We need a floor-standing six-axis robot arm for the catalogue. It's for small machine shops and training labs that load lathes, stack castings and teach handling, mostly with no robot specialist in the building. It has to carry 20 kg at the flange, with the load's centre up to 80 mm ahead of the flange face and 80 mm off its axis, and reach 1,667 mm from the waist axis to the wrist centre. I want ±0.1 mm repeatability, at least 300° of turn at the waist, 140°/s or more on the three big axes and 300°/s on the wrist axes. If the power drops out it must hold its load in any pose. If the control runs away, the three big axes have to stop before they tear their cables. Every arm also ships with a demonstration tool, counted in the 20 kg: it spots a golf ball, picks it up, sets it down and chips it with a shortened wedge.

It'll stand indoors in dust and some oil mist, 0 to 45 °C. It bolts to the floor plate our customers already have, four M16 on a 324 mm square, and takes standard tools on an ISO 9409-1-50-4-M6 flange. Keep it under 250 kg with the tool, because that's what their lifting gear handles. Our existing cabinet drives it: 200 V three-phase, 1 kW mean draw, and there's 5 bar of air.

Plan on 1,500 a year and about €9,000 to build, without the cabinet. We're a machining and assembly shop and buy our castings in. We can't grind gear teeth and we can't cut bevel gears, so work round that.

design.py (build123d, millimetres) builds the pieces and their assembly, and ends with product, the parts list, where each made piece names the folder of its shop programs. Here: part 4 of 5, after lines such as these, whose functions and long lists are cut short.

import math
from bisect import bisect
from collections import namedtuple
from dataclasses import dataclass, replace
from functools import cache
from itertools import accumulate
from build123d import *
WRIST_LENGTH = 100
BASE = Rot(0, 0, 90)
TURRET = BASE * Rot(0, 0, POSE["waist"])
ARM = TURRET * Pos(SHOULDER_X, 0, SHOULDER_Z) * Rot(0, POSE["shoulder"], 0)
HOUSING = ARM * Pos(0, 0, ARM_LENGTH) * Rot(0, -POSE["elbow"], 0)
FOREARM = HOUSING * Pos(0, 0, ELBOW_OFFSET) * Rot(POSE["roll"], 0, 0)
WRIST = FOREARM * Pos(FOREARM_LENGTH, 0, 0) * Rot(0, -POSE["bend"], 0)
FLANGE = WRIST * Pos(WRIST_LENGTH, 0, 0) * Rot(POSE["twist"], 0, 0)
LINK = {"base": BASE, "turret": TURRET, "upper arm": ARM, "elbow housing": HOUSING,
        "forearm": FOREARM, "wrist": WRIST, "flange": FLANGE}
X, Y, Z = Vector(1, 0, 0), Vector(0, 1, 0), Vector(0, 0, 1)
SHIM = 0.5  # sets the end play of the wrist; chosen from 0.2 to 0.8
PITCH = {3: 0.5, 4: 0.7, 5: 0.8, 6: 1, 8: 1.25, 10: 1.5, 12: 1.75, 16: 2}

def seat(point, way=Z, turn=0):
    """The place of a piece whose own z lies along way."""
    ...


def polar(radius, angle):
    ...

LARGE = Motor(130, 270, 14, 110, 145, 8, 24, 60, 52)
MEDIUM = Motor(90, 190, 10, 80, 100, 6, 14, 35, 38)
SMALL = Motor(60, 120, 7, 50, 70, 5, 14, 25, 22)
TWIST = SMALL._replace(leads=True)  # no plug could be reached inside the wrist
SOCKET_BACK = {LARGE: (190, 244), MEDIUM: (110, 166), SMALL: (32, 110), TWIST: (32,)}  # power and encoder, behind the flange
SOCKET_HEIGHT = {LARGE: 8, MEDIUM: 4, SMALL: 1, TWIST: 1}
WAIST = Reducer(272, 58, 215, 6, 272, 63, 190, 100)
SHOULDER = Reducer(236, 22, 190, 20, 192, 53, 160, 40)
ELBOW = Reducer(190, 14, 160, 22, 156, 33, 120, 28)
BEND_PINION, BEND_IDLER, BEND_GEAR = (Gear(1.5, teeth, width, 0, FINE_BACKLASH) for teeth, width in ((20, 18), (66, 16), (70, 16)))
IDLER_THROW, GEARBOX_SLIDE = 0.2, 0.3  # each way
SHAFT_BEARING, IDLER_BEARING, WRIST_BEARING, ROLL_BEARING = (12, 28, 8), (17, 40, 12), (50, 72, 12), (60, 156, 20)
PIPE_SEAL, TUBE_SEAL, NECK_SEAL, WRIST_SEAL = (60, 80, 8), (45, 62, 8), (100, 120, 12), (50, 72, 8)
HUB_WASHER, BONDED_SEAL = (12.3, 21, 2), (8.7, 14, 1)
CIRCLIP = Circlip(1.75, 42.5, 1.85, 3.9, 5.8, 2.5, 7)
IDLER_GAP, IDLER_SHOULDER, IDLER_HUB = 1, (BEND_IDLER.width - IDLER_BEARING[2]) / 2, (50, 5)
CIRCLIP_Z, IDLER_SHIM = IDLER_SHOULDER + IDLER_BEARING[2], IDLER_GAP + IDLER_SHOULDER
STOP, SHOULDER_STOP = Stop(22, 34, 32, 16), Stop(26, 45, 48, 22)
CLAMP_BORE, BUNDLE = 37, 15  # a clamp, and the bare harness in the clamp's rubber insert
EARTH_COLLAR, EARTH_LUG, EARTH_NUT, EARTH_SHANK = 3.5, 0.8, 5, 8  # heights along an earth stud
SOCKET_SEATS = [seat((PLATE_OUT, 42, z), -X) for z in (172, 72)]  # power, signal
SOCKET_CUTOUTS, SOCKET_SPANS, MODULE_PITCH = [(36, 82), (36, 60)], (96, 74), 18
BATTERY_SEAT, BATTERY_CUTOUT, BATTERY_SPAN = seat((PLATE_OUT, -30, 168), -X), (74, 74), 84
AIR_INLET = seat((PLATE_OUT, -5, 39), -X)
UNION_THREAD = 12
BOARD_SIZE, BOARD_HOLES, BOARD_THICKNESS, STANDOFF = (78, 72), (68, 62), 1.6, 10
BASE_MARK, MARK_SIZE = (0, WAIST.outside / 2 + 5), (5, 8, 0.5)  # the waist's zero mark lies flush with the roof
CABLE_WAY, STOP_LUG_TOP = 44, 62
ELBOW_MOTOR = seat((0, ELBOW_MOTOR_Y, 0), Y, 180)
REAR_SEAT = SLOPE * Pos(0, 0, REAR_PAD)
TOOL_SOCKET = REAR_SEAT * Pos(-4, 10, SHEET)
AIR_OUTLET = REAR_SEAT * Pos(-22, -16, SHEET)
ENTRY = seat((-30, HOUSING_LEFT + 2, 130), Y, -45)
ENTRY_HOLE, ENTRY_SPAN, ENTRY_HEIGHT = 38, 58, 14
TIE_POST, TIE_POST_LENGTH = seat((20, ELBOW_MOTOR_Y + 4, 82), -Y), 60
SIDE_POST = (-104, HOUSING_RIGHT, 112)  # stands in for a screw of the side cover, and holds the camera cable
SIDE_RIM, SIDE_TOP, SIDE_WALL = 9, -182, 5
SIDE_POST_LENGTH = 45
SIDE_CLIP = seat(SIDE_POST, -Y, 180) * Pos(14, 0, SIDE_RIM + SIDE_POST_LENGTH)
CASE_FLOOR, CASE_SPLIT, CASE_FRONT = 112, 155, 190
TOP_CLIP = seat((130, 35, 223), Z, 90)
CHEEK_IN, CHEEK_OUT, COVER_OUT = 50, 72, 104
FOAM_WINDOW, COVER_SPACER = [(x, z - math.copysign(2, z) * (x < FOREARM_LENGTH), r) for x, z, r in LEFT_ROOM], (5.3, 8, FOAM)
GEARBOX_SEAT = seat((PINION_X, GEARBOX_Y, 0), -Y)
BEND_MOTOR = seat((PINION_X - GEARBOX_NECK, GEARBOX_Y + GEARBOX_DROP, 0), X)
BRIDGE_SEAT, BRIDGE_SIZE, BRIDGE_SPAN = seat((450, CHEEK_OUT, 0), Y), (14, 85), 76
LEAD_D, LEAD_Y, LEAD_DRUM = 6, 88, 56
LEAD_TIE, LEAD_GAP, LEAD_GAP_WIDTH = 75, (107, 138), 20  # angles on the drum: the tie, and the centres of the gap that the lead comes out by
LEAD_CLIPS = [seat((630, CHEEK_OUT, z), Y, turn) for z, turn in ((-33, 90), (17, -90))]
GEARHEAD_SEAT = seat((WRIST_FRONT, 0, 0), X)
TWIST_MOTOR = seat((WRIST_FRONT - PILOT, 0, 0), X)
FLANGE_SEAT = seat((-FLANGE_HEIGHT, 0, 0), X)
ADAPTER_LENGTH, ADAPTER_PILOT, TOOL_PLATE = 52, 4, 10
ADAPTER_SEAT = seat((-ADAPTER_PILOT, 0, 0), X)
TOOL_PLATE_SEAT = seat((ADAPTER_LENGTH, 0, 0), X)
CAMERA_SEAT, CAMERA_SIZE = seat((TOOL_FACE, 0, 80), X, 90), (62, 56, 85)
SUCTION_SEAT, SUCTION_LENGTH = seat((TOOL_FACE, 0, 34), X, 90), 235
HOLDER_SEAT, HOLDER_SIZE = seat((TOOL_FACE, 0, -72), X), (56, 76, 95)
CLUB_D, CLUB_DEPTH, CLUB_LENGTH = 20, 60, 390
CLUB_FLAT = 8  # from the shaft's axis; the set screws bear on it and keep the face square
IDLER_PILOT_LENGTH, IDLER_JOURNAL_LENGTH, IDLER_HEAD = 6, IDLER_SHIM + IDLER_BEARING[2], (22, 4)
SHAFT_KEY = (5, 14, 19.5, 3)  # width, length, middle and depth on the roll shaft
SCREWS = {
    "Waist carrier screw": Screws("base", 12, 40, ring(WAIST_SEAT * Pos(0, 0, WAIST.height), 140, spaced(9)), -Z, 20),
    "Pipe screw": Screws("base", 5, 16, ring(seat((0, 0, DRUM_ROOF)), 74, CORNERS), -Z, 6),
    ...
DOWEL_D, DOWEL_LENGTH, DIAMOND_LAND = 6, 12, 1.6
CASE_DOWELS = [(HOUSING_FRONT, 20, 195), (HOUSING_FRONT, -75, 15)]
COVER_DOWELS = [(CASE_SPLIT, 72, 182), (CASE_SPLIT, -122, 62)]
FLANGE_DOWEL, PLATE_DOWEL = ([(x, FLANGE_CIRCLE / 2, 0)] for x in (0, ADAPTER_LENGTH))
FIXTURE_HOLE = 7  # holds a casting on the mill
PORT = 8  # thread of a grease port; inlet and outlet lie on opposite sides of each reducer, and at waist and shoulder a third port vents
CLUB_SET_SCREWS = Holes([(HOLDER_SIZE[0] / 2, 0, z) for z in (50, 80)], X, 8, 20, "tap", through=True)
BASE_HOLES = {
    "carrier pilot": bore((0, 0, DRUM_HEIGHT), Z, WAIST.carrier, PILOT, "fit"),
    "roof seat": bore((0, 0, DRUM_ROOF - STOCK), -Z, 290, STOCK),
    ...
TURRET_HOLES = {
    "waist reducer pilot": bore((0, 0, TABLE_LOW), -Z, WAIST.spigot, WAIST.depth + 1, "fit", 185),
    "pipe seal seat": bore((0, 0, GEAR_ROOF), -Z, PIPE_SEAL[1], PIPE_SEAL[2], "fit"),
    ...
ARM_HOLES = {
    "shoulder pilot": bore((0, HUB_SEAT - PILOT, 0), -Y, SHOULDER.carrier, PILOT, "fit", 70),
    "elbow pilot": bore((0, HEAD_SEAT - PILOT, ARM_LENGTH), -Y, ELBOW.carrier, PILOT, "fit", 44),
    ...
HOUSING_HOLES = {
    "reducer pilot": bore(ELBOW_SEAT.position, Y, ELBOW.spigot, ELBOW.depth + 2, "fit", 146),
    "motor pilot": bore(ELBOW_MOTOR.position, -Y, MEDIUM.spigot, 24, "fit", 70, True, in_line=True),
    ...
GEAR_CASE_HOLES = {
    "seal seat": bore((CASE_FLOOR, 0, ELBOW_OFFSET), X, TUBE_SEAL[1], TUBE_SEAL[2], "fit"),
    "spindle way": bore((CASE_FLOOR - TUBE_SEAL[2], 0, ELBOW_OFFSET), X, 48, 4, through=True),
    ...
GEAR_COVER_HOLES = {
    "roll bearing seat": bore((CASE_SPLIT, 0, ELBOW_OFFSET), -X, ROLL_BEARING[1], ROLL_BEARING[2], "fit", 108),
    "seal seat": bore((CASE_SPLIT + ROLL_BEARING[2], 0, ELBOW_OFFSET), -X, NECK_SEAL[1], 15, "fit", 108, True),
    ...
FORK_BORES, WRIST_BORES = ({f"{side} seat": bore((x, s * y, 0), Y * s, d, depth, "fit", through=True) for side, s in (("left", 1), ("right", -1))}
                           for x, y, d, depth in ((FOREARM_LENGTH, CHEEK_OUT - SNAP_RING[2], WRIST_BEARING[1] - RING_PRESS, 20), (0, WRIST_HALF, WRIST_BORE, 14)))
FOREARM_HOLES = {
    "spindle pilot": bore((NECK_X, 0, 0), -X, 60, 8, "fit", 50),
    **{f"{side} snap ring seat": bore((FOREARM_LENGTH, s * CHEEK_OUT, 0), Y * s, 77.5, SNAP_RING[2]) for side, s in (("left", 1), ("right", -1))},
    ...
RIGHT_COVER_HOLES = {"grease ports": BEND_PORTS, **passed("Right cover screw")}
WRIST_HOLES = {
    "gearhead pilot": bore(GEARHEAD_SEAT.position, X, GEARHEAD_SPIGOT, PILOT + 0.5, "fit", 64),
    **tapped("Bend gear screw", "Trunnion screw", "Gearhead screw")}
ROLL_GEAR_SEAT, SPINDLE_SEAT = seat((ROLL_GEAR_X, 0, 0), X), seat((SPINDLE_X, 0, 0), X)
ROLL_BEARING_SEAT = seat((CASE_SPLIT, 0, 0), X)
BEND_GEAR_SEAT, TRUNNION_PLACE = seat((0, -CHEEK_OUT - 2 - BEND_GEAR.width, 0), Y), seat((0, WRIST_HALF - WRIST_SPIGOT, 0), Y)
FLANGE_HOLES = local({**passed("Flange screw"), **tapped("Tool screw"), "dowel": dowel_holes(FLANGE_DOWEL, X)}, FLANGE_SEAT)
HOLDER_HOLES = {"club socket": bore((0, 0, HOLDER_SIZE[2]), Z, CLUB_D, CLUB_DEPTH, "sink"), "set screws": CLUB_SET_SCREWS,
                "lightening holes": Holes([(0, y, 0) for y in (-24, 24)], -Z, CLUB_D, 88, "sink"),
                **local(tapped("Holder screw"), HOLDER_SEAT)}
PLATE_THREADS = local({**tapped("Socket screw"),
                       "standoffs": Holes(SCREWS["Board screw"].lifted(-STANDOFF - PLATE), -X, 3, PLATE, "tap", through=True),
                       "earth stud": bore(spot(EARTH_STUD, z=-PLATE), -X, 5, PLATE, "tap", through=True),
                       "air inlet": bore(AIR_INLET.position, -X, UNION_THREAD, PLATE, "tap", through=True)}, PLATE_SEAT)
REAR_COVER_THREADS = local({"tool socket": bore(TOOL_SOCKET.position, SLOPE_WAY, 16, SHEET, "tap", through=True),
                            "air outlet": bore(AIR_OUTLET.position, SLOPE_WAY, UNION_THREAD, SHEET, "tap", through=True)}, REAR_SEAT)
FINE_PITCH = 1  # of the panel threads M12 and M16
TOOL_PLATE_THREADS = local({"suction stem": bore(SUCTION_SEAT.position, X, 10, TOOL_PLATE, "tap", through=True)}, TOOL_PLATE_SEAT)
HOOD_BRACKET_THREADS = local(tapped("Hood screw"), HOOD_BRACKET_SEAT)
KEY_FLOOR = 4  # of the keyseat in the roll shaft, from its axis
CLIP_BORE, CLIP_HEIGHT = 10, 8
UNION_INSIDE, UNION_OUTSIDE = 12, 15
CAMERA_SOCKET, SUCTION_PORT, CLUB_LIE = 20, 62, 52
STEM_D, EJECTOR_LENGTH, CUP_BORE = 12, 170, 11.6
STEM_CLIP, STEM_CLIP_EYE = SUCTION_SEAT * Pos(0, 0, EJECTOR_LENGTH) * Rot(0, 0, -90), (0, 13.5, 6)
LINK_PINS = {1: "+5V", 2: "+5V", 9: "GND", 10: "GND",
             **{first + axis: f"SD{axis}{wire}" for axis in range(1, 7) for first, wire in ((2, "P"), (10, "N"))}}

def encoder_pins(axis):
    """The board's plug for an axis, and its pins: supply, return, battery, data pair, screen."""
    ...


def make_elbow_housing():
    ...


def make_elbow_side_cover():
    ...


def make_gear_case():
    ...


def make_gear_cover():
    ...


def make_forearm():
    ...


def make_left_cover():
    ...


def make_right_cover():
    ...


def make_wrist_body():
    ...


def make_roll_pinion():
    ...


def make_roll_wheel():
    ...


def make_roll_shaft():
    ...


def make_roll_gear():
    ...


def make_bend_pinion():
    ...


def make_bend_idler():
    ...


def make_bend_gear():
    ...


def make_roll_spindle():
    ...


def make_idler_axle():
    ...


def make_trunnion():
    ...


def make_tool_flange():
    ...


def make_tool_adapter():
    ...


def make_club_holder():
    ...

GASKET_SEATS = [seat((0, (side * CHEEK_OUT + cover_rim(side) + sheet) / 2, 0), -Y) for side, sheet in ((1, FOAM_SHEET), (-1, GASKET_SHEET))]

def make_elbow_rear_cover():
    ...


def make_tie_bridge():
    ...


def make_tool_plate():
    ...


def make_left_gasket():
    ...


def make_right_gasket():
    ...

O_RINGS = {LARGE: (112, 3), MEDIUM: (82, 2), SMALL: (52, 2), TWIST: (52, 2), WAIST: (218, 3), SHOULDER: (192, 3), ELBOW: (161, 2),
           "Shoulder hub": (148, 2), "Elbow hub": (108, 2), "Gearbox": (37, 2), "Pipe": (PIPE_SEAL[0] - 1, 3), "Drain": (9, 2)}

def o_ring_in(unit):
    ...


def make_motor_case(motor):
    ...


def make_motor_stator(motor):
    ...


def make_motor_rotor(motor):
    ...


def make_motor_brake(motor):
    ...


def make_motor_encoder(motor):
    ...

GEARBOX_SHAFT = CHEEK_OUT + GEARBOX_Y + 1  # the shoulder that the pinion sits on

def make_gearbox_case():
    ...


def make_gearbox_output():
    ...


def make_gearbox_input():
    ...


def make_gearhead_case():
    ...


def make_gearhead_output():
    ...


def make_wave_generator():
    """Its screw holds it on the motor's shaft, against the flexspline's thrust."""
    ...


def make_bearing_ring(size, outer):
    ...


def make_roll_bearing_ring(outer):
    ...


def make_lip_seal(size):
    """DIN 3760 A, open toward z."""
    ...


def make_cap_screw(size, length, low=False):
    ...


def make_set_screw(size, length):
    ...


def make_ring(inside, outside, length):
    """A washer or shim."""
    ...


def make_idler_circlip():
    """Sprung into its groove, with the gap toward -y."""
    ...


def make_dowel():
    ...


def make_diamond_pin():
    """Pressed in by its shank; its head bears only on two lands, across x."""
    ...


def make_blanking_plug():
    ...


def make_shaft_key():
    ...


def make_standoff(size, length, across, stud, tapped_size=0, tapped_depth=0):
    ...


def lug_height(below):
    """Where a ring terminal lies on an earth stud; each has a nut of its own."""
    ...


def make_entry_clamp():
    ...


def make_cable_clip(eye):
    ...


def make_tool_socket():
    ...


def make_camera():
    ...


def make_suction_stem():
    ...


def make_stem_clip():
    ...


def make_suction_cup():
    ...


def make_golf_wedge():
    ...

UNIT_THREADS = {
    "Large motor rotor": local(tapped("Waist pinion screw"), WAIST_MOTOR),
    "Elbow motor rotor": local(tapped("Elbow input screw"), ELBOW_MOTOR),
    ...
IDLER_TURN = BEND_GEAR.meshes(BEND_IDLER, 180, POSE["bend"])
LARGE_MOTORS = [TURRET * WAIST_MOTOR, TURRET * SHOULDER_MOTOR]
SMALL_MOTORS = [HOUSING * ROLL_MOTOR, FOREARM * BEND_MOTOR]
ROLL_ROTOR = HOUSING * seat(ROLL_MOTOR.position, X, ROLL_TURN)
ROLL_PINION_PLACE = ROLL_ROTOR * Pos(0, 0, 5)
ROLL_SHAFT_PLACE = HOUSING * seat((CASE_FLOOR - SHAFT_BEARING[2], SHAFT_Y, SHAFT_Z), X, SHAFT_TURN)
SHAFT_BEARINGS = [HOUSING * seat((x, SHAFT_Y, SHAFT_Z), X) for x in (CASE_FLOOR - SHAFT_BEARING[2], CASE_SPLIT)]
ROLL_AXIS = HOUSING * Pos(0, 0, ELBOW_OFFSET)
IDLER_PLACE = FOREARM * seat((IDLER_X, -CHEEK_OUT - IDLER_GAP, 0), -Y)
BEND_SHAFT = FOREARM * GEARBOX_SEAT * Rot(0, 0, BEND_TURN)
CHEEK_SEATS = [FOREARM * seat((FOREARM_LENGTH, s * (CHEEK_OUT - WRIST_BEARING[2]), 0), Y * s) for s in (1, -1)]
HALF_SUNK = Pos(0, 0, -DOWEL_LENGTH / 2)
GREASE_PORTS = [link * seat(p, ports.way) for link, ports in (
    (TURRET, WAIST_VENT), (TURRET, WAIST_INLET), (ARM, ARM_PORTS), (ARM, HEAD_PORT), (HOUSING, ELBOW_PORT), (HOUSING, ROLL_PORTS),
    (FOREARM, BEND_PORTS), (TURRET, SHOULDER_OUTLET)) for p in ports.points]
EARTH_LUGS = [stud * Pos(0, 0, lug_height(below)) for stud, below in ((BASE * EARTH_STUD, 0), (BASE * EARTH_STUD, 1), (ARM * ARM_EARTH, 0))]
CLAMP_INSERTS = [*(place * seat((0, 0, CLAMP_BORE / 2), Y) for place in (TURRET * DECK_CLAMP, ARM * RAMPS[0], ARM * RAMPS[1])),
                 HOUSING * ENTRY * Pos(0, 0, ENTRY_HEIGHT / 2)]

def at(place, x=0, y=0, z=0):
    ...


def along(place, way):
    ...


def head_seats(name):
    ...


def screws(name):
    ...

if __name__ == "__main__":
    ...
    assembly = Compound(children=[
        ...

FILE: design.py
        HOUSING * make_elbow_housing(),  # Elbow housing-1
        HOUSING * ELBOW_MOTOR * make_motor_case(MEDIUM),  # Elbow motor case-1
        HOUSING * ELBOW_MOTOR * make_motor_stator(MEDIUM),  # Elbow motor stator-1
        HOUSING * ELBOW_MOTOR * make_motor_rotor(MEDIUM),  # Elbow motor rotor-1
        HOUSING * ELBOW_MOTOR * make_motor_brake(MEDIUM),  # Elbow motor brake-1
        HOUSING * ELBOW_MOTOR * make_motor_encoder(MEDIUM),  # Elbow motor encoder-1
        HOUSING * ELBOW_MOTOR * o_ring_in(MEDIUM),  # Elbow motor O-ring-1
        HOUSING * make_elbow_side_cover(),  # Elbow side cover-1
        HOUSING * REAR_SEAT * make_elbow_rear_cover(),  # Elbow rear cover-1
        HOUSING * TOOL_SOCKET * make_tool_socket(),  # Tool socket-1
        HOUSING * ENTRY * make_entry_clamp(),  # Entry clamp-1
        *[HOUSING * seat(p, Y) * make_blanking_plug() for p in HOUSING_HOLES["fixture holes"].points],  # Blanking plug
        HOUSING * TIE_POST * make_standoff(6, TIE_POST_LENGTH, 10, 10),  # Tie post-1
        HOUSING * seat(SIDE_POST, -Y) * Pos(0, 0, SIDE_RIM) * make_standoff(6, SIDE_POST_LENGTH, 10, 20, 5, 12),  # Side post-1
        *[HOUSING * place * make_cable_clip(CLIP_BORE) for place in (TOP_CLIP, SIDE_CLIP)],  # Cable clip

        HOUSING * make_gear_case(),  # Gear case-1
        HOUSING * make_gear_cover(),  # Gear cover-1
        *[HOUSING * seat(first, X) * HALF_SUNK * make_dowel() for first, _ in (CASE_DOWELS, COVER_DOWELS)],  # Dowel

        *[link * Plane(second, Vector(first) - second, way).location * HALF_SUNK * make_diamond_pin()
          for link, first, second, way in ((HOUSING, *CASE_DOWELS, X), (HOUSING, *COVER_DOWELS, X), (FLANGE, (0, 0, 0), *FLANGE_DOWEL, -X),
                                           (FLANGE, (ADAPTER_LENGTH, 0, 0), *PLATE_DOWEL, X))],  # Diamond pin
        *[place * make_motor_case(SMALL) for place in SMALL_MOTORS],  # Small motor case
        *[place * make_motor_stator(SMALL) for place in SMALL_MOTORS],  # Small motor stator
        *[place * make_motor_rotor(SMALL) for place in (ROLL_ROTOR, SMALL_MOTORS[1])],  # Small motor rotor
        *[place * make_motor_brake(SMALL) for place in SMALL_MOTORS],  # Small motor brake
        *[place * make_motor_encoder(SMALL) for place in SMALL_MOTORS],  # Small motor encoder
        *[place * o_ring_in(SMALL) for place in (*SMALL_MOTORS, WRIST * TWIST_MOTOR)],  # Small motor O-ring
        ROLL_PINION_PLACE * make_roll_pinion(),  # Roll pinion-1
        ROLL_SHAFT_PLACE * make_roll_shaft(),  # Roll shaft-1
        ROLL_SHAFT_PLACE * seat((KEY_FLOOR, 0, SHAFT_KEY[2]), X) * make_shaft_key(),  # Shaft key-1
        ROLL_SHAFT_PLACE * Pos(0, 0, 10) * make_roll_wheel(),  # Roll wheel-1
        ROLL_SHAFT_PLACE * Pos(0, 0, SHAFT_BEARING[2]) * make_ring(14.1, 17, 2),  # Wheel spacer-1
        *[place * make_bearing_ring(SHAFT_BEARING, False) for place in SHAFT_BEARINGS],  # Shaft bearing inner ring
        *[place * make_bearing_ring(SHAFT_BEARING, True) for place in SHAFT_BEARINGS],  # Shaft bearing outer ring
        ROLL_AXIS * ROLL_BEARING_SEAT * make_roll_bearing_ring(True),  # Roll bearing outer ring-1
        FOREARM * ROLL_BEARING_SEAT * make_roll_bearing_ring(False),  # Roll bearing inner ring-1
        ROLL_AXIS * seat((CASE_FLOOR - TUBE_SEAL[2], 0, 0), X) * make_lip_seal(TUBE_SEAL),  # Tube seal-1
        ROLL_AXIS * seat((CASE_FRONT - 1, 0, 0), -X) * make_lip_seal(NECK_SEAL),  # Neck seal-1
        FOREARM * ROLL_GEAR_SEAT * make_roll_gear(),  # Roll gear-1
        FOREARM * SPINDLE_SEAT * make_roll_spindle(),  # Roll spindle-1

        FOREARM * make_forearm(),  # Forearm-1
        FOREARM * make_left_cover(),  # Left cover-1
        FOREARM * make_right_cover(),  # Right cover-1
        FOREARM * GASKET_SEATS[0] * make_left_gasket(),  # Left gasket-1
        FOREARM * GASKET_SEATS[1] * make_right_gasket(),  # Right gasket-1
        FOREARM * BRIDGE_SEAT * make_tie_bridge(),  # Tie bridge-1
        *[FOREARM * seat(p, Y) * make_ring(*COVER_SPACER) for p in SCREWS["Left cover screw"].points],  # Cover spacer
        *[FOREARM * place * make_cable_clip(LEAD_D) for place in LEAD_CLIPS],  # Lead clip
        FOREARM * GEARBOX_SEAT * make_gearbox_case(),  # Bend gearbox case-1
        FOREARM * GEARBOX_SEAT * o_ring_in("Gearbox"),  # Gearbox O-ring-1
        FOREARM * BEND_MOTOR * make_gearbox_input(),  # Bend gearbox input-1
        BEND_SHAFT * make_gearbox_output(),  # Bend gearbox output-1
        BEND_SHAFT * Pos(0, 0, GEARBOX_SHAFT) * make_bend_pinion(),  # Bend pinion-1
        BEND_SHAFT * Pos(0, 0, GEARBOX_SHAFT + BEND_PINION.width) * make_ring(5.3, 18, 1.2),  # Bend pinion washer-1
        IDLER_PLACE * Rot(0, 0, IDLER_TURN) * make_bend_idler(),  # Bend idler-1
        IDLER_PLACE * Pos(0, 0, IDLER_SHOULDER) * make_bearing_ring(IDLER_BEARING, False),  # Idler bearing inner ring-1
        IDLER_PLACE * Pos(0, 0, IDLER_SHOULDER) * make_bearing_ring(IDLER_BEARING, True),  # Idler bearing outer ring-1
        IDLER_PLACE * Pos(0, 0, CIRCLIP_Z) * make_idler_circlip(),  # Idler circlip-1
        IDLER_PLACE * Pos(0, 0, -IDLER_GAP) * make_ring(17.1, 24, IDLER_SHIM),  # Idler shim-1
        IDLER_PLACE * Pos(0, -IDLER_THROW, -IDLER_GAP - IDLER_PILOT_LENGTH) * make_idler_axle(),  # Idler axle-1
        *[place * make_bearing_ring(WRIST_BEARING, False) for place in CHEEK_SEATS],  # Wrist bearing inner ring
        *[place * make_bearing_ring(WRIST_BEARING, True) for place in CHEEK_SEATS],  # Wrist bearing outer ring
        *[place * Pos(0, 0, -WRIST_SEAL[2] - 1) * make_lip_seal(WRIST_SEAL) for place in CHEEK_SEATS],  # Wrist seal

        WRIST * make_wrist_body(),  # Wrist body-1
        WRIST * BEND_GEAR_SEAT * make_bend_gear(),  # Bend gear-1
        WRIST * TRUNNION_PLACE * make_trunnion(),  # Trunnion-1
        WRIST * seat((0, CHEEK_OUT, 0), Y) * make_ring(50.1, 56, SHIM),  # Wrist shim-1
        WRIST * TWIST_MOTOR * make_motor_case(TWIST),  # Twist motor case-1
        WRIST * TWIST_MOTOR * make_motor_stator(TWIST),  # Twist motor stator-1
        WRIST * TWIST_MOTOR * make_motor_rotor(TWIST),  # Twist motor rotor-1
        WRIST * TWIST_MOTOR * make_motor_brake(TWIST),  # Twist motor brake-1
        WRIST * TWIST_MOTOR * make_motor_encoder(TWIST),  # Twist motor encoder-1
        WRIST * GEARHEAD_SEAT * make_gearhead_case(),  # Twist reducer case-1
        WRIST * GEARHEAD_SEAT * make_wave_generator(),  # Twist reducer wave generator-1
        FLANGE * Pos(-WRIST_LENGTH, 0, 0) * GEARHEAD_SEAT * make_gearhead_output(),  # Twist reducer output-1
        FLANGE * FLANGE_SEAT * make_tool_flange(),  # Tool flange-1

        FLANGE * ADAPTER_SEAT * make_tool_adapter(),  # Tool adapter-1
        FLANGE * TOOL_PLATE_SEAT * make_tool_plate(),  # Tool plate-1
        FLANGE * CAMERA_SEAT * make_camera(),  # Camera-1
        FLANGE * SUCTION_SEAT * make_suction_stem(),  # Suction stem-1
        FLANGE * STEM_CLIP * make_stem_clip(),  # Stem clip-1
        FLANGE * SUCTION_SEAT * Pos(0, 0, SUCTION_LENGTH) * make_suction_cup(),  # Suction cup-1
        FLANGE * HOLDER_SEAT * make_club_holder(),  # Club holder-1
        *[FLANGE * HOLDER_SEAT * seat((CLUB_FLAT + 16, 0, z), X) * make_set_screw(8, 16) for _, _, z in CLUB_SET_SCREWS.points],  # Club set screw
        FLANGE * HOLDER_SEAT * Pos(0, 0, HOLDER_SIZE[2] - CLUB_DEPTH) * make_golf_wedge(),  # Golf wedge-1

        *[place * Pos(0, 0, BONDED_SEAL[2]) * make_cap_screw(PORT, 10) for place in GREASE_PORTS],  # Grease plug
        *[place * make_ring(*BONDED_SEAL) for place in GREASE_PORTS + head_seats("Gear case screw")],  # Bonded seal
        *[place * make_ring(*HUB_WASHER) for place in head_seats("Shoulder hub screw") + head_seats("Elbow hub screw") + head_seats("Drain screw")],  # Hub washer
        *screws("Waist carrier screw"),  # Waist carrier screw
        *screws("Pipe screw"),  # Pipe screw
        *screws("Base bracket screw"),  # Base bracket screw
        *screws("Waist stop screw"),  # Waist stop screw
        *screws("Drain screw"),  # Drain screw
        *screws("Connector plate screw"),  # Connector plate screw
        *screws("Socket screw"),  # Socket screw
        *screws("Board screw"),  # Board screw
        *screws("Centre gear screw"),  # Centre gear screw
        *screws("Waist case screw"),  # Waist case screw
        *screws("Waist motor screw"),  # Waist motor screw
        *screws("Waist pinion screw"),  # Waist pinion screw
        *screws("Shoulder case screw"),  # Shoulder case screw
        *screws("Shoulder motor screw"),  # Shoulder motor screw
        *screws("Shoulder input screw"),  # Shoulder input screw
        *screws("Turret bracket screw"),  # Turret bracket screw
        *screws("Hood bracket screw"),  # Hood bracket screw
        *screws("Deck clamp screw"),  # Deck clamp screw
        *screws("Hood screw"),  # Hood screw
        *screws("Shoulder hub screw"),  # Shoulder hub screw
        *screws("Elbow hub screw"),  # Elbow hub screw
        *screws("Arm cover screw"),  # Arm cover screw
        *screws("Lower clamp screw"),  # Lower clamp screw
        *screws("Upper clamp screw"),  # Upper clamp screw
        *screws("Elbow case screw"),  # Elbow case screw
        *screws("Elbow motor screw"),  # Elbow motor screw
        *screws("Elbow input screw"),  # Elbow input screw
        *screws("Side cover screw"),  # Side cover screw
        *screws("Rear cover screw"),  # Rear cover screw
        *screws("Entry clamp screw"),  # Entry clamp screw
        *screws("Gear case screw"),  # Gear case screw
        *screws("Roll motor screw"),  # Roll motor screw
        *screws("Roll pinion screw"),  # Roll pinion screw
        *screws("Gear cover screw"),  # Gear cover screw
        *screws("Roll bearing screw"),  # Roll bearing screw
        *screws("Top clip screw"),  # Top clip screw
        *screws("Side clip screw"),  # Side clip screw
        *screws("Forearm screw"),  # Forearm screw
        *screws("Gearbox screw"),  # Gearbox screw
        *screws("Bend motor screw"),  # Bend motor screw
        *screws("Bend pinion screw"),  # Bend pinion screw
        *screws("Idler screw"),  # Idler screw
        *screws("Bridge screw"),  # Bridge screw
        *screws("Lead clip screw"),  # Lead clip screw
        *screws("Left cover screw"),  # Left cover screw
        *screws("Right cover screw"),  # Right cover screw
        *screws("Bend gear screw"),  # Bend gear screw
        *screws("Trunnion screw"),  # Trunnion screw
        *screws("Gearhead screw"),  # Gearhead screw
        *screws("Twist motor screw"),  # Twist motor screw
        *screws("Wave generator screw"),  # Wave generator screw
        *screws("Flange screw"),  # Flange screw
        *screws("Tool screw"),  # Tool screw
        *screws("Camera screw"),  # Camera screw
        *screws("Holder screw"),  # Holder screw
    ])

    # ============================================================ wiring
    # The controller stands in its own cabinet and feeds two sockets on the base:
    #   Power socket   six servo amplifiers, 200 V three-phase: 16 A (21 A peak) for waist and shoulder, on 40 A contacts; 5.5 A (9 A)
    #                  for the elbow and 2.5 A (4.5 A) for each wrist motor, on 10 A contacts; six brake outputs, 24 V 0.7 A, in a
    #                  module of their own; protective earth. Its stop button cuts amplifiers and brakes.
    #   Signal socket  5 V 1.5 A for the encoders, fused on the encoder board; one serial pair for each encoder;
    #                  24 V 0.2 A, video and trigger for the camera
    #   Battery box    6 V 1 mA through the encoder board, for the encoders' turn counters
    #   Air inlet      5 bar for the suction cup's ejector, switched by the cell's valve ahead of the inlet
    # The earth stud bonds the base and, by its own wire, the upper arm; each other link is bonded through its motor.
    # Each encoder has a plug of its own, and twisted pairs in a screen that runs through pin 6 of every plug to the board's ground.
    # The camera's screen goes on to the controller in the same way.
    # The arm harness reaches the first four motors, the tool socket and the air outlet. Two plug pairs in the elbow part it from
    # the forearm harness, which feeds the bend motor, and two under the left cover part that from the twist motor's own lead.
    def end(copy, by, place, **more):
        """An end that leaves along the place's z, with its pins along y."""
        out = along(place, Z)
        row = list(Vector(out).cross(Vector(more["exit"]))) if "exit" in more else along(place, Y)
        return {"on": copy, "by": by, "at": at(place), "out": out, "row": row, **more}

    def module(socket, slot, by):
        return end(("Power socket-1", "Signal socket-1")[socket], by, BASE * SOCKET_SEATS[socket] * seat((0, slot * MODULE_PITCH, -UNION_INSIDE), -Z, 90))

    def plug_pair(name, by, link, point, behind, ahead):
        """The two ends of an inline pair that lies along the link's x, for the harness behind it and the one ahead."""
        return [{name: {"by": by, "body": link, "at": at(LINK[link], *point), "out": along(LINK[link], way), "row": along(LINK[link], Z), "mates": f"{other}.{name}"}}
                for way, other in ((-X, ahead), (X, behind))]

    def motor_plug(copy, by, place, motor, socket=0, **more):
        return end(copy, by, place * seat((motor.side / 2 - 1 + SOCKET_HEIGHT[motor], 0, -SOCKET_BACK[motor][socket]), X), **more)

    def hold(place, point, way, **how):
        return {"at": at(place, *point), "along": along(place, way), **how}

    def via(place, *points):
        return [at(place, *point) for point in points]

    def clamped(number):
        return hold(CLAMP_INSERTS[number - 1], (0, 0, 0), Z, by=f"Clamp insert-{number}")

    def cuff(number, side, link):
        """Where a loose sleeve is gathered on the harness, just outside a clamp."""
        return hold(CLAMP_INSERTS[number - 1], (0, 0, side * CUFF), Z, body=link)

    def earth_ring(stud, lug, link, out):
        return {"on": stud, "by": "ring M5", "at": at(EARTH_LUGS[lug]), "out": along(link, out), "row": along(EARTH_LUGS[lug], Z)}

    def pins(plug, first=1, count=6):
        return [f"{plug}.{first + k}" for k in range(count)]

    def motor_wires(axis, starts, stops, size=None, brake="AWG22 flex"):
        """Phases and brake leads are black, numbered cores."""
        usual, amps = MOTOR_LEADS[axis - 1]
        cores = [*((f"M{axis} {phase}", size or usual, "black", amps) for phase in "UVW"), ("PE", size or usual, "green-yellow", 0),
                 (f"M{axis} BRAKE+", brake, "black", 0.7), (f"M{axis} BRAKE-", brake, "black", 0.7)]
        return [[net, start, stop, f"{gauge} {colour}", load] for start, stop, (net, gauge, colour, load) in zip(starts, stops, cores, strict=True)]

    def screened(start, stop, nets, first_pins, second_pins, amps, heavy=False):
        """Three pairs in a screen; a heavy cable has a thicker supply pair."""
        make_up, d, supply = ("2x2x0.08+2x0.25", 4, " 0.25 mm2") if heavy else ("3x2x0.08", 3.5, "")
        colours = (f"red{supply}", f"black{supply}", "orange", "blue", "white", "bare")
        return {"kind": f"{make_up} screened twisted pair robot cable", "d": d, "from": start, "to": stop,
                "cores": [[net, str(a), str(b), colour, load] for net, a, b, colour, load in zip(nets, first_pins, second_pins, colours, amps, strict=True)]}

    def encoder_cable(axis, stop, second=1, start=None, first=1, heavy=False):
        """From the board, or on from a plug pair."""
        ref, board = encoder_pins(axis)
        numbers, nets = zip(*board)
        return screened(start or ref, stop, nets, range(first, first + 6) if start else numbers, range(second, second + 6),
                        (0.12, 0.12, 0.001, 0.02, 0.02, 0), heavy)

    def camera_cable(start, stop):
        return screened(start, stop, ("+24V", "0V", "TRIGGER", "VIDEO+", "VIDEO-", "SCREEN"), range(1, 7), range(1, 7), (0.2, 0.2, 0.02, 0.02, 0.02, 0))

    MOTOR_LEADS = [*[("AWG12 600 V PTFE flex", 16)] * 2, ("AWG18 600 V PTFE flex", 5.5), *[("AWG20 600 V PTFE flex", 2.5)] * 3]
    WRIST_POWER = plug_pair("wrist power", "Mini-Fit 2x6", "elbow housing", (-42, -10, 94), "Arm harness", "Forearm harness")
    WRIST_ENCODERS = plug_pair("wrist encoders", "Micro-Fit 2x6", "elbow housing", (-42, 9, 90), "Arm harness", "Forearm harness")
    TWIST_POWER = plug_pair("twist power", "Mini-Fit 2x3", "forearm", (520, 50, -16), "Forearm harness", "Wrist lead")
    TWIST_ENCODER = plug_pair("twist encoder", "Micro-Fit 2x3", "forearm", (520, 50, 18), "Forearm harness", "Wrist lead")
    INWARD = seat((0, 0, -UNION_INSIDE), -Z)
    OUTWARD = Pos(0, 0, UNION_OUTSIDE)
    SLEEVE, CUFF = f"grey sleeve {CLAMP_BORE - 1}", 20
    SIDE_LOOP = [(-75, -180, 160), (-35, -200, 80), (-60, -195, 20), (-108, -180, 40)]
    TOOL_LOOP = [(225, 80, 200), (342, 110, 76), (451, 120, -63), (579, 120, -179), (732, 120, -260), (906, 110, -320), (1081, 110, -302), (1170, 115, -220)]
    DRUM = WRIST * seat((0, LEAD_Y, 0), Y)
    WINDING_R = (LEAD_DRUM + LEAD_D) / 2

    arm_harness = {
        "name": "Arm harness", "after": "Arm cover-1",
        "ends": {
            "main power": module(0, -1.5, "Mega-Fit 2x4"), "elbow supply": module(0, -0.5, "Mini-Fit 2x2"),
            "wrist supply": module(0, 0.5, "Mini-Fit 2x6"), "brakes": module(0, 1.5, "Micro-Fit 2x6"), "signal": module(1, 1, "Micro-Fit 2x3"),
            "J2": {"board": "Encoder board-1", "ref": "J2"}, "J3": {"board": "Encoder board-1", "ref": "J3"},
            "earth": earth_ring("Earth stud-1", 1, BASE, (0, -1, -0.15)), "arm earth": earth_ring("Arm earth stud-1", 2, ARM, -Z),
            "air in": end("Air union-1", "fitting", BASE * AIR_INLET * INWARD),
            "waist power": motor_plug("Large motor case-1", "M23 6", LARGE_MOTORS[0], LARGE, exit=along(TURRET, -Z), keyed="insert turned to code A"),
            "waist encoder": motor_plug("Large motor encoder-1", "M17 6", LARGE_MOTORS[0], LARGE, 1, exit=along(TURRET, (0, -1, -1)), keyed="insert turned to code A"),
            "shoulder power": motor_plug("Large motor case-2", "M23 6", LARGE_MOTORS[1], LARGE, exit=along(TURRET, -Z), keyed="insert turned to code B"),
            "shoulder encoder": motor_plug("Large motor encoder-2", "M17 6", LARGE_MOTORS[1], LARGE, 1, exit=along(TURRET, -Z), keyed="insert turned to code B"),
            "elbow power": motor_plug("Elbow motor case-1", "Mini-Fit 2x3", HOUSING * ELBOW_MOTOR, MEDIUM),
            "elbow encoder": motor_plug("Elbow motor encoder-1", "M8 6", HOUSING * ELBOW_MOTOR, MEDIUM, 1, exit=along(HOUSING, (0, 1, 1)), keyed="code A"),
            "roll power": motor_plug("Small motor case-1", "Micro-Fit 2x4", SMALL_MOTORS[0], SMALL),
            "roll encoder": motor_plug("Small motor encoder-1", "M8 6", SMALL_MOTORS[0], SMALL, 1, exit=along(HOUSING, (0.5, 1, 0)), keyed="code B"),
            **WRIST_POWER[0], **WRIST_ENCODERS[0],
            "tool": end("Tool socket-1", "Micro-Fit 2x3", HOUSING * TOOL_SOCKET * INWARD),
            "air out": end("Air union-2", "fitting", HOUSING * AIR_OUTLET * INWARD)},
        "holds": {
            "base": hold(BASE, (-112, 6, 95), X, tie="Cable bracket-1"),
            "turret": hold(TURRET, (-12, 4, 516), Z, tie="Cable bracket-2"),
            "motors": hold(TURRET, (30, -95, 412), (0.6, -1, 0), body="turret"),
            "deck": clamped(1), "lower": clamped(2), "upper": clamped(3), "entry": clamped(4),
            "deck cuff": cuff(1, 1, "turret"), "lower cuff": cuff(2, -1, "upper arm"),
            "upper cuff": cuff(3, 1, "upper arm"), "entry cuff": cuff(4, 1, "elbow housing"),
            "channel": hold(ARM, (0, 168, 310), Z, body="upper arm"),
            "fan": hold(HOUSING * ENTRY, (0, 0, -32), Z, body="elbow housing")},
        "runs": [
            ["main power", 190, *via(BASE, (-165, 40, 190), (-150, 15, 120)), "base"], ["elbow supply", 175, *via(BASE, (-168, 30, 165)), "base"],
            ["wrist supply", 170, *via(BASE, (-170, 38, 145)), "base"], ["brakes", 165, *via(BASE, (-178, 36, 130)), "base"],
            ["signal", 162, *via(BASE, (-175, 45, 56)), "base"],
            ["J2", 145, *via(BASE, (-168, -22, 120)), "base"], ["J3", 150, *via(BASE, (-165, -45, 62)), "base"],
            ["air in", 170, *via(BASE, (-170, 10, 42)), "base"], ["earth", 170, "base"],
            {"via": ["base", 510, *via(BASE, (-35, 2, 120), (0, 0, 215), (0, 0, 380)), "turret"], "cover": "braid"},
            {"via": ["turret", 285, *via(TURRET, (-4, -8, 558), (2, -42, 555), (4, -54, 490), (8, -62, 435)), "motors"], "cover": "ties"},
            {"via": ["motors", 195, *via(TURRET, (52, -125, 435), (40, -105, 480)), "waist power"], "cover": "grey sleeve"},
            {"via": ["motors", 270, *via(TURRET, (48, -135, 440), (25, -135, 540)), "waist encoder"], "cover": "grey sleeve"},
            {"via": ["motors", 195, *via(TURRET, (55, -170, 420)), "shoulder power"], "cover": "grey sleeve"},
            {"via": ["motors", 250, *via(TURRET, (58, -215, 415)), "shoulder encoder"], "cover": "grey sleeve"},
            {"via": ["turret", 375, *via(TURRET, (-25, 6, 555), (-62, 8, 572), (-100, 9, 555), (-112, 9, 490), (-112, 22, 418)), "deck"], "cover": "tape"},
            *([clamp, CUFF, f"{clamp} cuff"] for clamp in ("deck", "lower", "upper", "entry")),
            {"via": ["deck cuff", 645, *via(TURRET, (-60, 175, 405), (0, 228, 390), (80, 235, 390), (147, 215, 450), (145, 215, 520), (98, 215, 586)), "lower cuff"], "cover": SLEEVE},
            ["lower", 105, "channel"], ["channel", 88, "arm earth"],
            {"via": ["channel", 338, *via(ARM, (0, 171, 400), (0, 168, 550)), "upper"], "cover": "ties"},
            {"via": ["upper cuff", 355, *via(ARM, (15, 230, 715), (45, 235, 800), (45, 212, 885)), *via(HOUSING * ENTRY, (0, 0, 60)), "entry cuff"], "cover": SLEEVE},
            ["entry", 39, "fan"],
            {"via": ["fan", 245, *via(HOUSING, (-70, 30, 112), (-92, 15, 60), (-88, -62, 10)), "elbow power"], "cover": "ties"},
            ["fan", 235, *via(HOUSING, (-45, 0, 135), (-75, -50, 110), (-75, -80, 55)), "elbow encoder"],
            ["fan", 190, *via(HOUSING, (-5, 10, 150), (25, -50, 178)), "roll power"], ["fan", 140, "roll encoder"],
            ["fan", 115, *via(HOUSING, (-35, 10, 120)), "tool"], ["fan", 145, "air out"],
            ["fan", 165, *via(HOUSING, (-50, 20, 130), (-88, -5, 115)), "wrist power"], ["fan", 165, *via(HOUSING, (-55, 32, 128), (-90, 20, 108)), "wrist encoders"]],
        "wires": [*(wire for axis, (supply, first, plug, second) in enumerate((
            ("main power", 1, "waist power", 1), ("main power", 5, "shoulder power", 1), ("elbow supply", 1, "elbow power", 1),
            ("wrist supply", 1, "roll power", 1), ("wrist supply", 5, "wrist power", 1), ("wrist supply", 9, "wrist power", 7)), 1)
                    for wire in motor_wires(axis, pins(supply, first, 4) + pins("brakes", 2 * axis - 1, 2), pins(plug, second))),
                  ["PE", "earth.1", "arm earth.1", "AWG16 flex green-yellow", 0]],
        "cables": [*(encoder_cable(axis, f"{name} encoder") for axis, name in enumerate(("waist", "shoulder", "elbow", "roll"), 1)),
                   encoder_cable(5, "wrist encoders", heavy=True), encoder_cable(6, "wrist encoders", 7, heavy=True), camera_cable("signal", "tool"),
                   {"kind": "PU hose 6x4", "d": 6, "from": "air in", "to": "air out"}]}
    # Through waist and roll the wires lie loose and greased in their braid, so that each twists by itself.
    forearm_harness = {
        "name": "Forearm harness", "after": "Grease plug-7",
        "ends": {**WRIST_POWER[1], **WRIST_ENCODERS[1], **TWIST_POWER[0], **TWIST_ENCODER[0],
                 "bend power": motor_plug("Small motor case-2", "Micro-Fit 2x4", SMALL_MOTORS[1], SMALL),
                 "bend encoder": motor_plug("Small motor encoder-2", "M8 6", SMALL_MOTORS[1], SMALL, 1, exit=along(FOREARM, (1, 0, -1)))},
        "holds": {"post": hold(HOUSING, (20, 0, 93.5), X, tie="Tie post-1"), "bridge": hold(FOREARM * BRIDGE_SEAT, (0, 0, -5.5), X, tie="Tie bridge-1")},
        "runs": [["wrist power", 54, "post"], ["wrist encoders", 57, "post"],
                 {"via": ["post", 462, *via(FOREARM, (95, 0, 0), (215, 0, 0), (340, 15, 0)), "bridge"], "cover": "braid"},
                 ["bridge", 72, "bend power"], ["bridge", 200, *via(FOREARM, (485, 55, -10), (485, 42, -38)), "bend encoder"],
                 ["bridge", 72, "twist power"], ["bridge", 68, "twist encoder"]],
        "wires": motor_wires(5, pins("wrist power"), pins("bend power")) + motor_wires(6, pins("wrist power", 7), pins("twist power")),
        "cables": [encoder_cable(5, "bend encoder", start="wrist encoders"), encoder_cable(6, "twist encoder", start="wrist encoders", first=7)]}
    wrist_lead = {
        "name": "Wrist lead", "after": "Gearhead screw-1",
        "ends": {**TWIST_POWER[1], **TWIST_ENCODER[1], "motor": motor_plug("Twist motor case-1", "lead", WRIST * TWIST_MOTOR, TWIST, pitch=0.8)},
        "holds": {"drum": hold(DRUM * Rot(0, 0, LEAD_TIE), (WINDING_R, 0, 0), Y, tie="Trunnion-1"),
                  **{name: hold(FOREARM * LEAD_CLIPS[k], (0, 0, CLIP_HEIGHT), Y, by=f"Lead clip-{k + 1}") for k, name in enumerate(("loop", "tail"))}},
        "runs": [{"via": ["motor", 118, *via(DRUM, (*polar(4, 240), -40), (*polar(7, 215), -15), (*polar(20, LEAD_TIE + 85), 0), (*polar(29, LEAD_TIE + 45), 1)), "drum",
                          450, *via(DRUM, *((*polar(WINDING_R + 1, a), 0) for a in (45, 10, -35, -80, -125, -160))),
                          *via(FOREARM, (660, 86, 34), (577, 84, 35), (542, 83, 0), (577, 81, -34)), "loop",
                          105, *via(FOREARM, (650, 80, -33), (668, 80, -8), (650, 80, 17)), "tail"], "cover": "braid"},
                 ["tail", 115, "twist power"], ["tail", 115, "twist encoder"]],
        "wires": motor_wires(6, pins("twist power"), pins("motor"), "AWG22 PTFE 600 V", "AWG24 PTFE 600 V"),
        "cables": [encoder_cable(6, "motor", 7, start="twist encoder")]}
    signal_link = {
        "name": "Signal link", "after": "Board screw-1",
        "ends": {"socket": module(1, -1, "Micro-Fit 2x8"), "J1": {"board": "Encoder board-1", "ref": "J1"}},
        "runs": [{"via": ["socket", 110, "J1"], "cover": "twisted"}],
        "wires": [[net, f"socket.{pin}", f"J1.{pin}", f"AWG24 {dict(V='red', D='black', P='blue', N='white')[net[-1]]}", 0.02 if net[0] == "S" else 0.4]
                  for pin, net in LINK_PINS.items()]}
    battery_lead = {
        "name": "Battery lead", "after": "Board screw-1",
        "ends": {"cells": end("Battery box-1", "lead", BASE * BATTERY_SEAT * seat((0, 0, -34), -Z), pitch=4), "BT1": {"board": "Encoder board-1", "ref": "BT1"}},
        "runs": [["cells", 145, *via(BASE, (-178, -58, 120)), "BT1"]],
        "wires": [["CELLS", "cells.1", "BT1.1", "AWG24 red", 0.001], ["GND", "cells.2", "BT1.2", "AWG24 black", 0.001]]}
    earth_lead = {
        "name": "Earth lead", "after": "Board screw-1",
        "ends": {"socket": end("Power socket-1", "ferrule", BASE * seat(SOCKET_SEATS[0].position + (UNION_INSIDE, -13, -36), X)),
                 "stud": earth_ring("Earth stud-1", 0, BASE, -Y)},
        "runs": [["socket", 85, "stud"]],
        "wires": [["PE", "socket.1", "stud.1", "4 mm2 flex green-yellow"]]}
    # The free loop is long enough for all of roll and twist, and for as much bend as the golf tool leaves.
    tool_harness = {
        "name": "Tool harness", "after": "Club set screw-1",
        "ends": {"socket": end("Tool socket-1", "M17 8", HOUSING * TOOL_SOCKET * OUTWARD, exit=along(HOUSING, -Y)),
                 "air": end("Air union-2", "fitting", HOUSING * AIR_OUTLET * OUTWARD),
                 "camera": end("Camera-1", "M12 8", FLANGE * CAMERA_SEAT * seat((0, CAMERA_SIZE[1] / 2 + 4, CAMERA_SOCKET), Y)),
                 "ejector": end("Suction stem-1", "fitting", FLANGE * SUCTION_SEAT * seat((0, 22, SUCTION_PORT), Y))},
        "holds": {"clip": hold(HOUSING * TOP_CLIP, (0, 0, CLIP_HEIGHT), Y, by="Cable clip-1"),
                  "side": hold(HOUSING * SIDE_CLIP, (0, 0, CLIP_HEIGHT), Y, by="Cable clip-2"),
                  "stem": hold(FLANGE * STEM_CLIP, STEM_CLIP_EYE, X, by="Stem clip-1")},
        "runs": [["socket", 440, *via(HOUSING, (-118, -115, 195), *SIDE_LOOP), "side"],
                 ["air", 480, *via(HOUSING, (-112, -60, 218), (-105, -125, 205), *SIDE_LOOP), "side"],
                 {"via": ["side", 410, *via(HOUSING, (-100, -145, 205), (-50, -55, 242), (40, 25, 238)), "clip"], "cover": "ties"},
                 ["clip", 1600, *via(HOUSING, *TOOL_LOOP, (1100, 200, -130), (950, 250, -85)), "stem"],
                 ["stem", 271, "camera"], ["stem", 196, "ejector"]],
        "cables": [camera_cable("socket", "camera"),
                   {"kind": "PU hose 6x4 black", "d": 6, "from": "air", "to": "ejector"}]}
    harnesses = [arm_harness, forearm_harness, wrist_lead, signal_link, battery_lead, earth_lead, tool_harness]

    # ============================================================ product
    YELLOW, BLACK = "#e6c414 paint", "black paint"
    # The foundry heat-treats the aluminium castings to T6, which has no step here
    # The five gears with fine backlash go out after hardening to have their flanks ground, ISO 1328 grade 4.
    # The shop has no gear grinder, so all teeth are hobbed to size here
    GEAR_STEEL, CAST_ALLOY = "case-hardening steel 16MnCr5", "aluminium A356"
    MOTOR_PARTS = ("case", "stator", "brake", "encoder")

    def made(material, finish, *names):
        return {name: {"folder": name.lower().replace(" ", "_"), "material": material, "finish": finish} for name in names}

    def bought(sold_as, material, finish, grams, **more):
        return {"bought": sold_as, "material": material, "finish": finish, "grams": grams, **more}

    def motor_pieces(name, sold_as, grams):
        parts = {"case": ("aluminium", BLACK, 0.27), "stator": ("copper", "copper", 0.36), "rotor": ("steel", "bright steel", 0.2),
                 "brake": ("steel", "zinc steel", 0.13), "encoder": ("plastic", "#d8283c plastic", 0.04)}
        return {f"{name} motor {part}": bought(sold_as, material, finish, round(grams * share)) for part, (material, finish, share) in parts.items()}

    def unit_pieces(name, sold_as, parts):
        return {f"{name} {part}": bought(sold_as, "alloy steel", "blackened steel" if part == "case" else "ground steel", grams) for part, grams in parts.items()}

    def thread(male, d, start, end, pitch=None):
        return {"male": male, "d": d, "pitch": pitch or PITCH[d], "from": list(start), "to": list(end)}

    def threads_in(holes):
        return [thread(False, g.d, p, Vector(p) - g.way * g.depth, g.pitch) for g in holes.values() if g.kind == "tap" for p in g.points]

    def cap_screw(row):
        if row.low:
            return bought(f"low head socket cap screw DIN 7984 M{row.size}x{row.length}, class 10.9", "steel", "blackened steel", 18,
                          threads=[thread(True, row.size, (0, 0, 0), (0, 0, -row.length))])
        return {"bought": f"ISO4762 M{row.size}x{row.length}", "finish": "blackened steel"}

    pieces = {
        **made("cast iron", YELLOW, "Base"),
        **made(CAST_ALLOY, YELLOW, "Turret", "Upper arm", "Elbow housing", "Elbow side cover", "Gear case", "Gear cover", "Forearm",
               "Left cover", "Right cover", "Wrist body"),
        **made("ABS", "#e6c414 plastic", "Hood"),
        **made(GEAR_STEEL, "ground steel", "Centre gear", "Waist pinion", "Roll pinion", "Roll wheel", "Roll shaft", "Roll gear",
               "Bend pinion", "Bend idler", "Bend gear"),
        **made("alloy steel 42CrMo4", "bright steel", "Cable pipe", "Roll spindle", "Trunnion", "Idler axle", "Stop pin", "Shoulder stop pin"),
        **made("steel C45", "blackened steel", "Tool flange"),
        **made("cast steel", YELLOW, "Waist stop"),
        **made("mild steel S235", YELLOW, "Connector plate"),
        **made("steel DC01", YELLOW, "Arm cover", "Elbow rear cover"),
        **made("steel DC01", "zinc steel", "Cable bracket", "Tie bridge"),
        **made("structural steel S355", "zinc steel", "Hood bracket"),
        **made("aluminium 6061-T6", "#26282a paint", "Tool adapter", "Tool plate", "Club holder"),
        **made("rubber NBR", "black rubber", "Right gasket"),
        **made("foam", "black rubber", "Left gasket"),  # closed-cell chloroprene
        **made("FR4", "green plastic", "Encoder board"),
        **motor_pieces("Large", "AC servo motor 130 mm flange, 200 V, 3 kW, 12 N m, 16 A, 4000 rpm, with 12 N m brake and absolute encoder", 13500),
        **motor_pieces("Elbow", "AC servo motor 90 mm flange, 200 V, 1 kW, 4 N m, 4000 rpm, with 5 N m brake and absolute encoder", 4800),
        **motor_pieces("Small", "AC servo motor 60 mm flange, 200 V, 400 W, 1.27 N m, 4500 rpm, with 1.3 N m brake and absolute encoder", 1500),
        **motor_pieces("Twist", "AC servo motor 60 mm flange, 200 V, 400 W, 1.27 N m, 4500 rpm, with 1.3 N m brake, absolute encoder and flying leads", 1500),
        **unit_pieces("Waist reducer", "hollow cycloidal reducer 272 mm, 40 to 1, 980 N m, angular contact main bearings for a tilting moment of 2450 N m",
                      {"case": 9500, "carrier": 9500, "input sleeve": 1500}),
        **unit_pieces("Shoulder reducer", "cycloidal reducer 236 mm, 145 to 1, 1225 N m, angular contact main bearings for a tilting moment of 2940 N m",
                      {"case": 6000, "carrier": 9500, "input gear": 700}),
        **unit_pieces("Elbow reducer", "cycloidal reducer 190 mm, 135 to 1, 412 N m, angular contact main bearings for a tilting moment of 1666 N m",
                      {"case": 3700, "carrier": 4600, "input gear": 300}),
        **unit_pieces("Bend gearbox", "right-angle hypoid gearbox 60 mm, 20 to 1, 25 N m, 38 N m peak, backlash 3 arcmin", {"case": 800, "output": 250, "input": 60}),
        **unit_pieces("Twist reducer", "strain wave reducer, gearhead 20, 50 to 1, 25 N m, with crossed roller output bearing",
                      {"case": 1150, "output": 500, "wave generator": 150}),
        # The roll bearing lies between two catalogue sizes, and is made to order.
        **unit_pieces("Roll bearing", "bolted crossed roller bearing 60 x 156 x 20, static 45 kN", {"outer ring": 1300, "inner ring": 1050}),
        **unit_pieces("Wrist bearing", "ball bearing 6910NR 2RS with snap ring, sealed and greased, 50 x 72 x 12, static 11.7 kN",
                      {"outer ring": 80, "inner ring": 55}),
        **{f"{name} bearing {part} ring": {"bought": f"BEARING {number}"} for name, number in (("Shaft", 6001), ("Idler", 6203)) for part in ("inner", "outer")},
        **{f"{name} seal": bought("rotary shaft seal {} x {} x {}, type A, nbr".format(*size), "rubber", "black rubber", round(size[1] / 2))
           for name, size in (("Pipe", PIPE_SEAL), ("Tube", TUBE_SEAL), ("Neck", NECK_SEAL), ("Wrist", WRIST_SEAL))},
        **{f"{name} O-ring": {"bought": "ORING {}x{}".format(*O_RINGS[unit])} for name, unit in (
            ("Waist", WAIST), ("Shoulder", SHOULDER), ("Elbow", ELBOW), ("Large motor", LARGE), ("Elbow motor", MEDIUM), ("Small motor", SMALL),
            *((name, name) for name in ("Shoulder hub", "Elbow hub", "Gearbox", "Pipe", "Drain")))},
        **{name: cap_screw(row) for name, row in SCREWS.items()},
        "Grease plug": {"bought": f"ISO4762 M{PORT}x10", "finish": "blackened steel"},
        "Bonded seal": bought("bonded seal M8, {} x {} x {}, nitrile, 400 bar".format(*BONDED_SEAL), "steel", "zinc steel", 1),
        "Hub washer": bought("hardened washer {} x {} x {} with a nitrile lip in its bore".format(*HUB_WASHER), "steel", "blackened steel", 3),
        "Roof plug": {"bought": "ISO4026 M10x10", "finish": "blackened steel"},
        "Blanking plug": bought(f"push-in blanking plug {FIXTURE_HOLE} mm, nbr", "rubber", "black rubber", 1),
        "Dowel": {"bought": f"ISO2338 {DOWEL_D}x{DOWEL_LENGTH}"},
        "Diamond pin": bought(f"diamond dowel pin {DOWEL_D} x {DOWEL_LENGTH}, hardened and ground, with a press-fit shank", "steel", "ground steel", 2),
        "Club set screw": {"bought": "ISO4026 M8x16"},
        "Shaft key": bought("parallel key DIN 6885 A 5 x 5 x 14", "steel", "bright steel", 3),
        "Waist pinion washer": bought("shaft end washer 8.4 x 32 x 2", "steel", "blackened steel", 12),
        "Bend pinion washer": bought("shaft end washer 5.3 x 18 x 1.2", "steel", "blackened steel", 2),
        "Idler shim": bought(f"spacer ring 17 x 24 x {IDLER_SHIM:g}, hardened and ground", "steel", "bright steel", 5),
        "Idler circlip": bought(f"bore circlip DIN 472 {IDLER_BEARING[1]} x {CIRCLIP.thickness}, groove {CIRCLIP.groove} x {CIRCLIP.slot}",
                                "spring steel", "blackened spring steel", 5),

        "Wrist shim": bought(f"shim ring 50 x 56 x {SHIM}", "steel", "bright steel", 2),
        "Wheel spacer": bought("spacer ring 14 x 17 x 2", "steel", "bright steel", 1),
        **{name: bought(f"urethane bush {stop.pin} x {stop.buffer} x {stop.length}, 95 Shore A", "polyurethane rubber", "black rubber", grams)
           for name, stop, grams in (("Stop buffer", STOP, 8), ("Shoulder stop buffer", SHOULDER_STOP, 34))},
        "Cover spacer": bought("spacer ring {} x {} x {}".format(*COVER_SPACER), "steel", "zinc steel", 0.5),
        "Zero mark": bought("self-adhesive index plate {} x {} x {} with an engraved line".format(*MARK_SIZE), "aluminium", "aluminium", 0.1),
        "Cable bush": bought(f"push-in cable bush for a {CABLE_WAY} mm hole", "PA6", "black plastic", 11),
        "Clamp insert": bought(f"slit rubber clamp insert {BUNDLE} x {CLAMP_BORE} x {ENTRY_HEIGHT}, nbr", "rubber", "black rubber", 14),
        "Lead clip": bought(f"P-clip {LEAD_D} mm", "PA6", "black plastic", 2),
        "Board standoff": bought("hexagon standoff M3 x 10, male and female", "brass", "brass", 2,
                                 threads=[thread(True, 3, (0, 0, 0), (0, 0, -5)), thread(False, 3, (0, 0, STANDOFF), (0, 0, STANDOFF - 7))]),
        "Tie post": bought("hexagon standoff M6 x 60, male", "steel", "zinc steel", 42, threads=[thread(True, 6, (0, 0, 0), (0, 0, -10))]),
        "Side post": bought("hexagon standoff 45 long, M6 male and M5 female", "steel", "blackened steel", 35, threads=[
            thread(True, 6, (0, 0, 0), (0, 0, -20)), thread(False, 5, (0, 0, SIDE_POST_LENGTH), (0, 0, SIDE_POST_LENGTH - 12))]),
        **{name: bought(f"earthing stud M5 with a toothed collar, for {rings}", "brass", "nickel", 6, threads=[
            thread(True, 5, (0, 0, 0), (0, 0, -EARTH_SHANK)), thread(True, 5, (0, 0, EARTH_COLLAR), (0, 0, lug_height(lugs) + 2))])
           for name, lugs, rings in (("Earth stud", 2, "two rings"), ("Arm earth stud", 1, "one ring"))},
        "Earth nut": bought("hexagon nut M5 with captive spring washer", "steel", "zinc steel", 2, threads=[thread(False, 5, (0, 0, 0), (0, 0, EARTH_NUT))]),
        "Deck cable clamp": bought(f"saddle clamp {CLAMP_BORE} mm", "steel", YELLOW, 30),
        "Arm cable clamp": bought(f"saddle clamp {CLAMP_BORE} mm with two M5 nuts", "steel", YELLOW, 35),
        "Entry clamp": bought(f"split cable entry clamp {CLAMP_BORE} mm", "PA6", "black plastic", 30),
        "Cable clip": bought(f"P-clip {CLIP_BORE} mm", "PA6", "black plastic", 3),
        "Power socket": bought("heavy-duty modular panel socket, 250 V, 8 poles of 40 A, 28 of 10 A and earth", "aluminium", "grey paint", 210),
        "Signal socket": bought("heavy-duty modular panel socket, 36 poles, 50 V 5 A", "aluminium", "grey paint", 150),
        "Battery box": bought("panel battery box with screw lid and four D cells, 6 V 15 Ah", "ABS", "black plastic", 680),
        "Air union": bought("push-in bulkhead union M12x1, 6 mm tube, 10 bar", "brass", "nickel", 18,
                            threads=[thread(True, UNION_THREAD, (0, 0, 0), (0, 0, -UNION_INSIDE), FINE_PITCH)]),
        "Tool socket": bought("M17 panel socket with a click-in crimp insert, 8 poles, 50 V 3 A", "brass", "black plastic", 35,
                              threads=[thread(True, 16, (0, 0, 0), (0, 0, -UNION_INSIDE), FINE_PITCH)]),
        "Camera": bought("machine vision camera with lens, 24 V 3 W", "aluminium", "#9a9a88 paint", 380),
        "Suction stem": bought("suction cup stem M10 with ejector, 235 long, 6 mm tube", "aluminium", "aluminium", 130,
                               threads=[thread(True, 10, (0, 0, 0), (0, 0, -TOOL_PLATE))]),
        "Stem clip": bought(f"push-on cable clip for a {STEM_D} mm rod, eye {CLIP_BORE} mm", "PA6", "black plastic", 2),
        "Suction cup": bought("bellows suction cup 36 mm, silicone", "silicone", "#c8382c rubber", 8),
        "Golf wedge": bought("golf wedge, shortened", "stainless steel", "#e8e4c0 paint", 420),
    }
    LINK_HOLES = {"Base": BASE_HOLES, "Turret": TURRET_HOLES, "Upper arm": ARM_HOLES, "Elbow housing": HOUSING_HOLES,
                  "Gear case": GEAR_CASE_HOLES, "Gear cover": GEAR_COVER_HOLES, "Forearm": FOREARM_HOLES | FORK_BORES, "Wrist body": WRIST_HOLES | WRIST_BORES}
    for name, holes in {**UNIT_THREADS, **LINK_HOLES, "Right cover": RIGHT_COVER_HOLES, "Tool flange": FLANGE_HOLES, "Club holder": HOLDER_HOLES,
                        "Connector plate": PLATE_THREADS, "Elbow rear cover": REAR_COVER_THREADS, "Tool plate": TOOL_PLATE_THREADS,
                        "Hood bracket": HOOD_BRACKET_THREADS}.items():
        pieces[name]["threads"] = threads_in(holes)

    # Seats of reducers, motors, bearings and seals, and the dowel holes, are held to H7.
    BANDS = {"fit": {"size": "H7", "ra": 1.6}, "ream": {"size": "H7", "position": 0.04}}
    tolerances = {name: {"features": [{"at": [round(v, 2) for v in Vector(p) - g.way * g.depth / 2], "d": g.d, **BANDS[g.kind]}
                                      for g in holes.values() if g.kind in BANDS for p in g.points]} for name, holes in LINK_HOLES.items()}
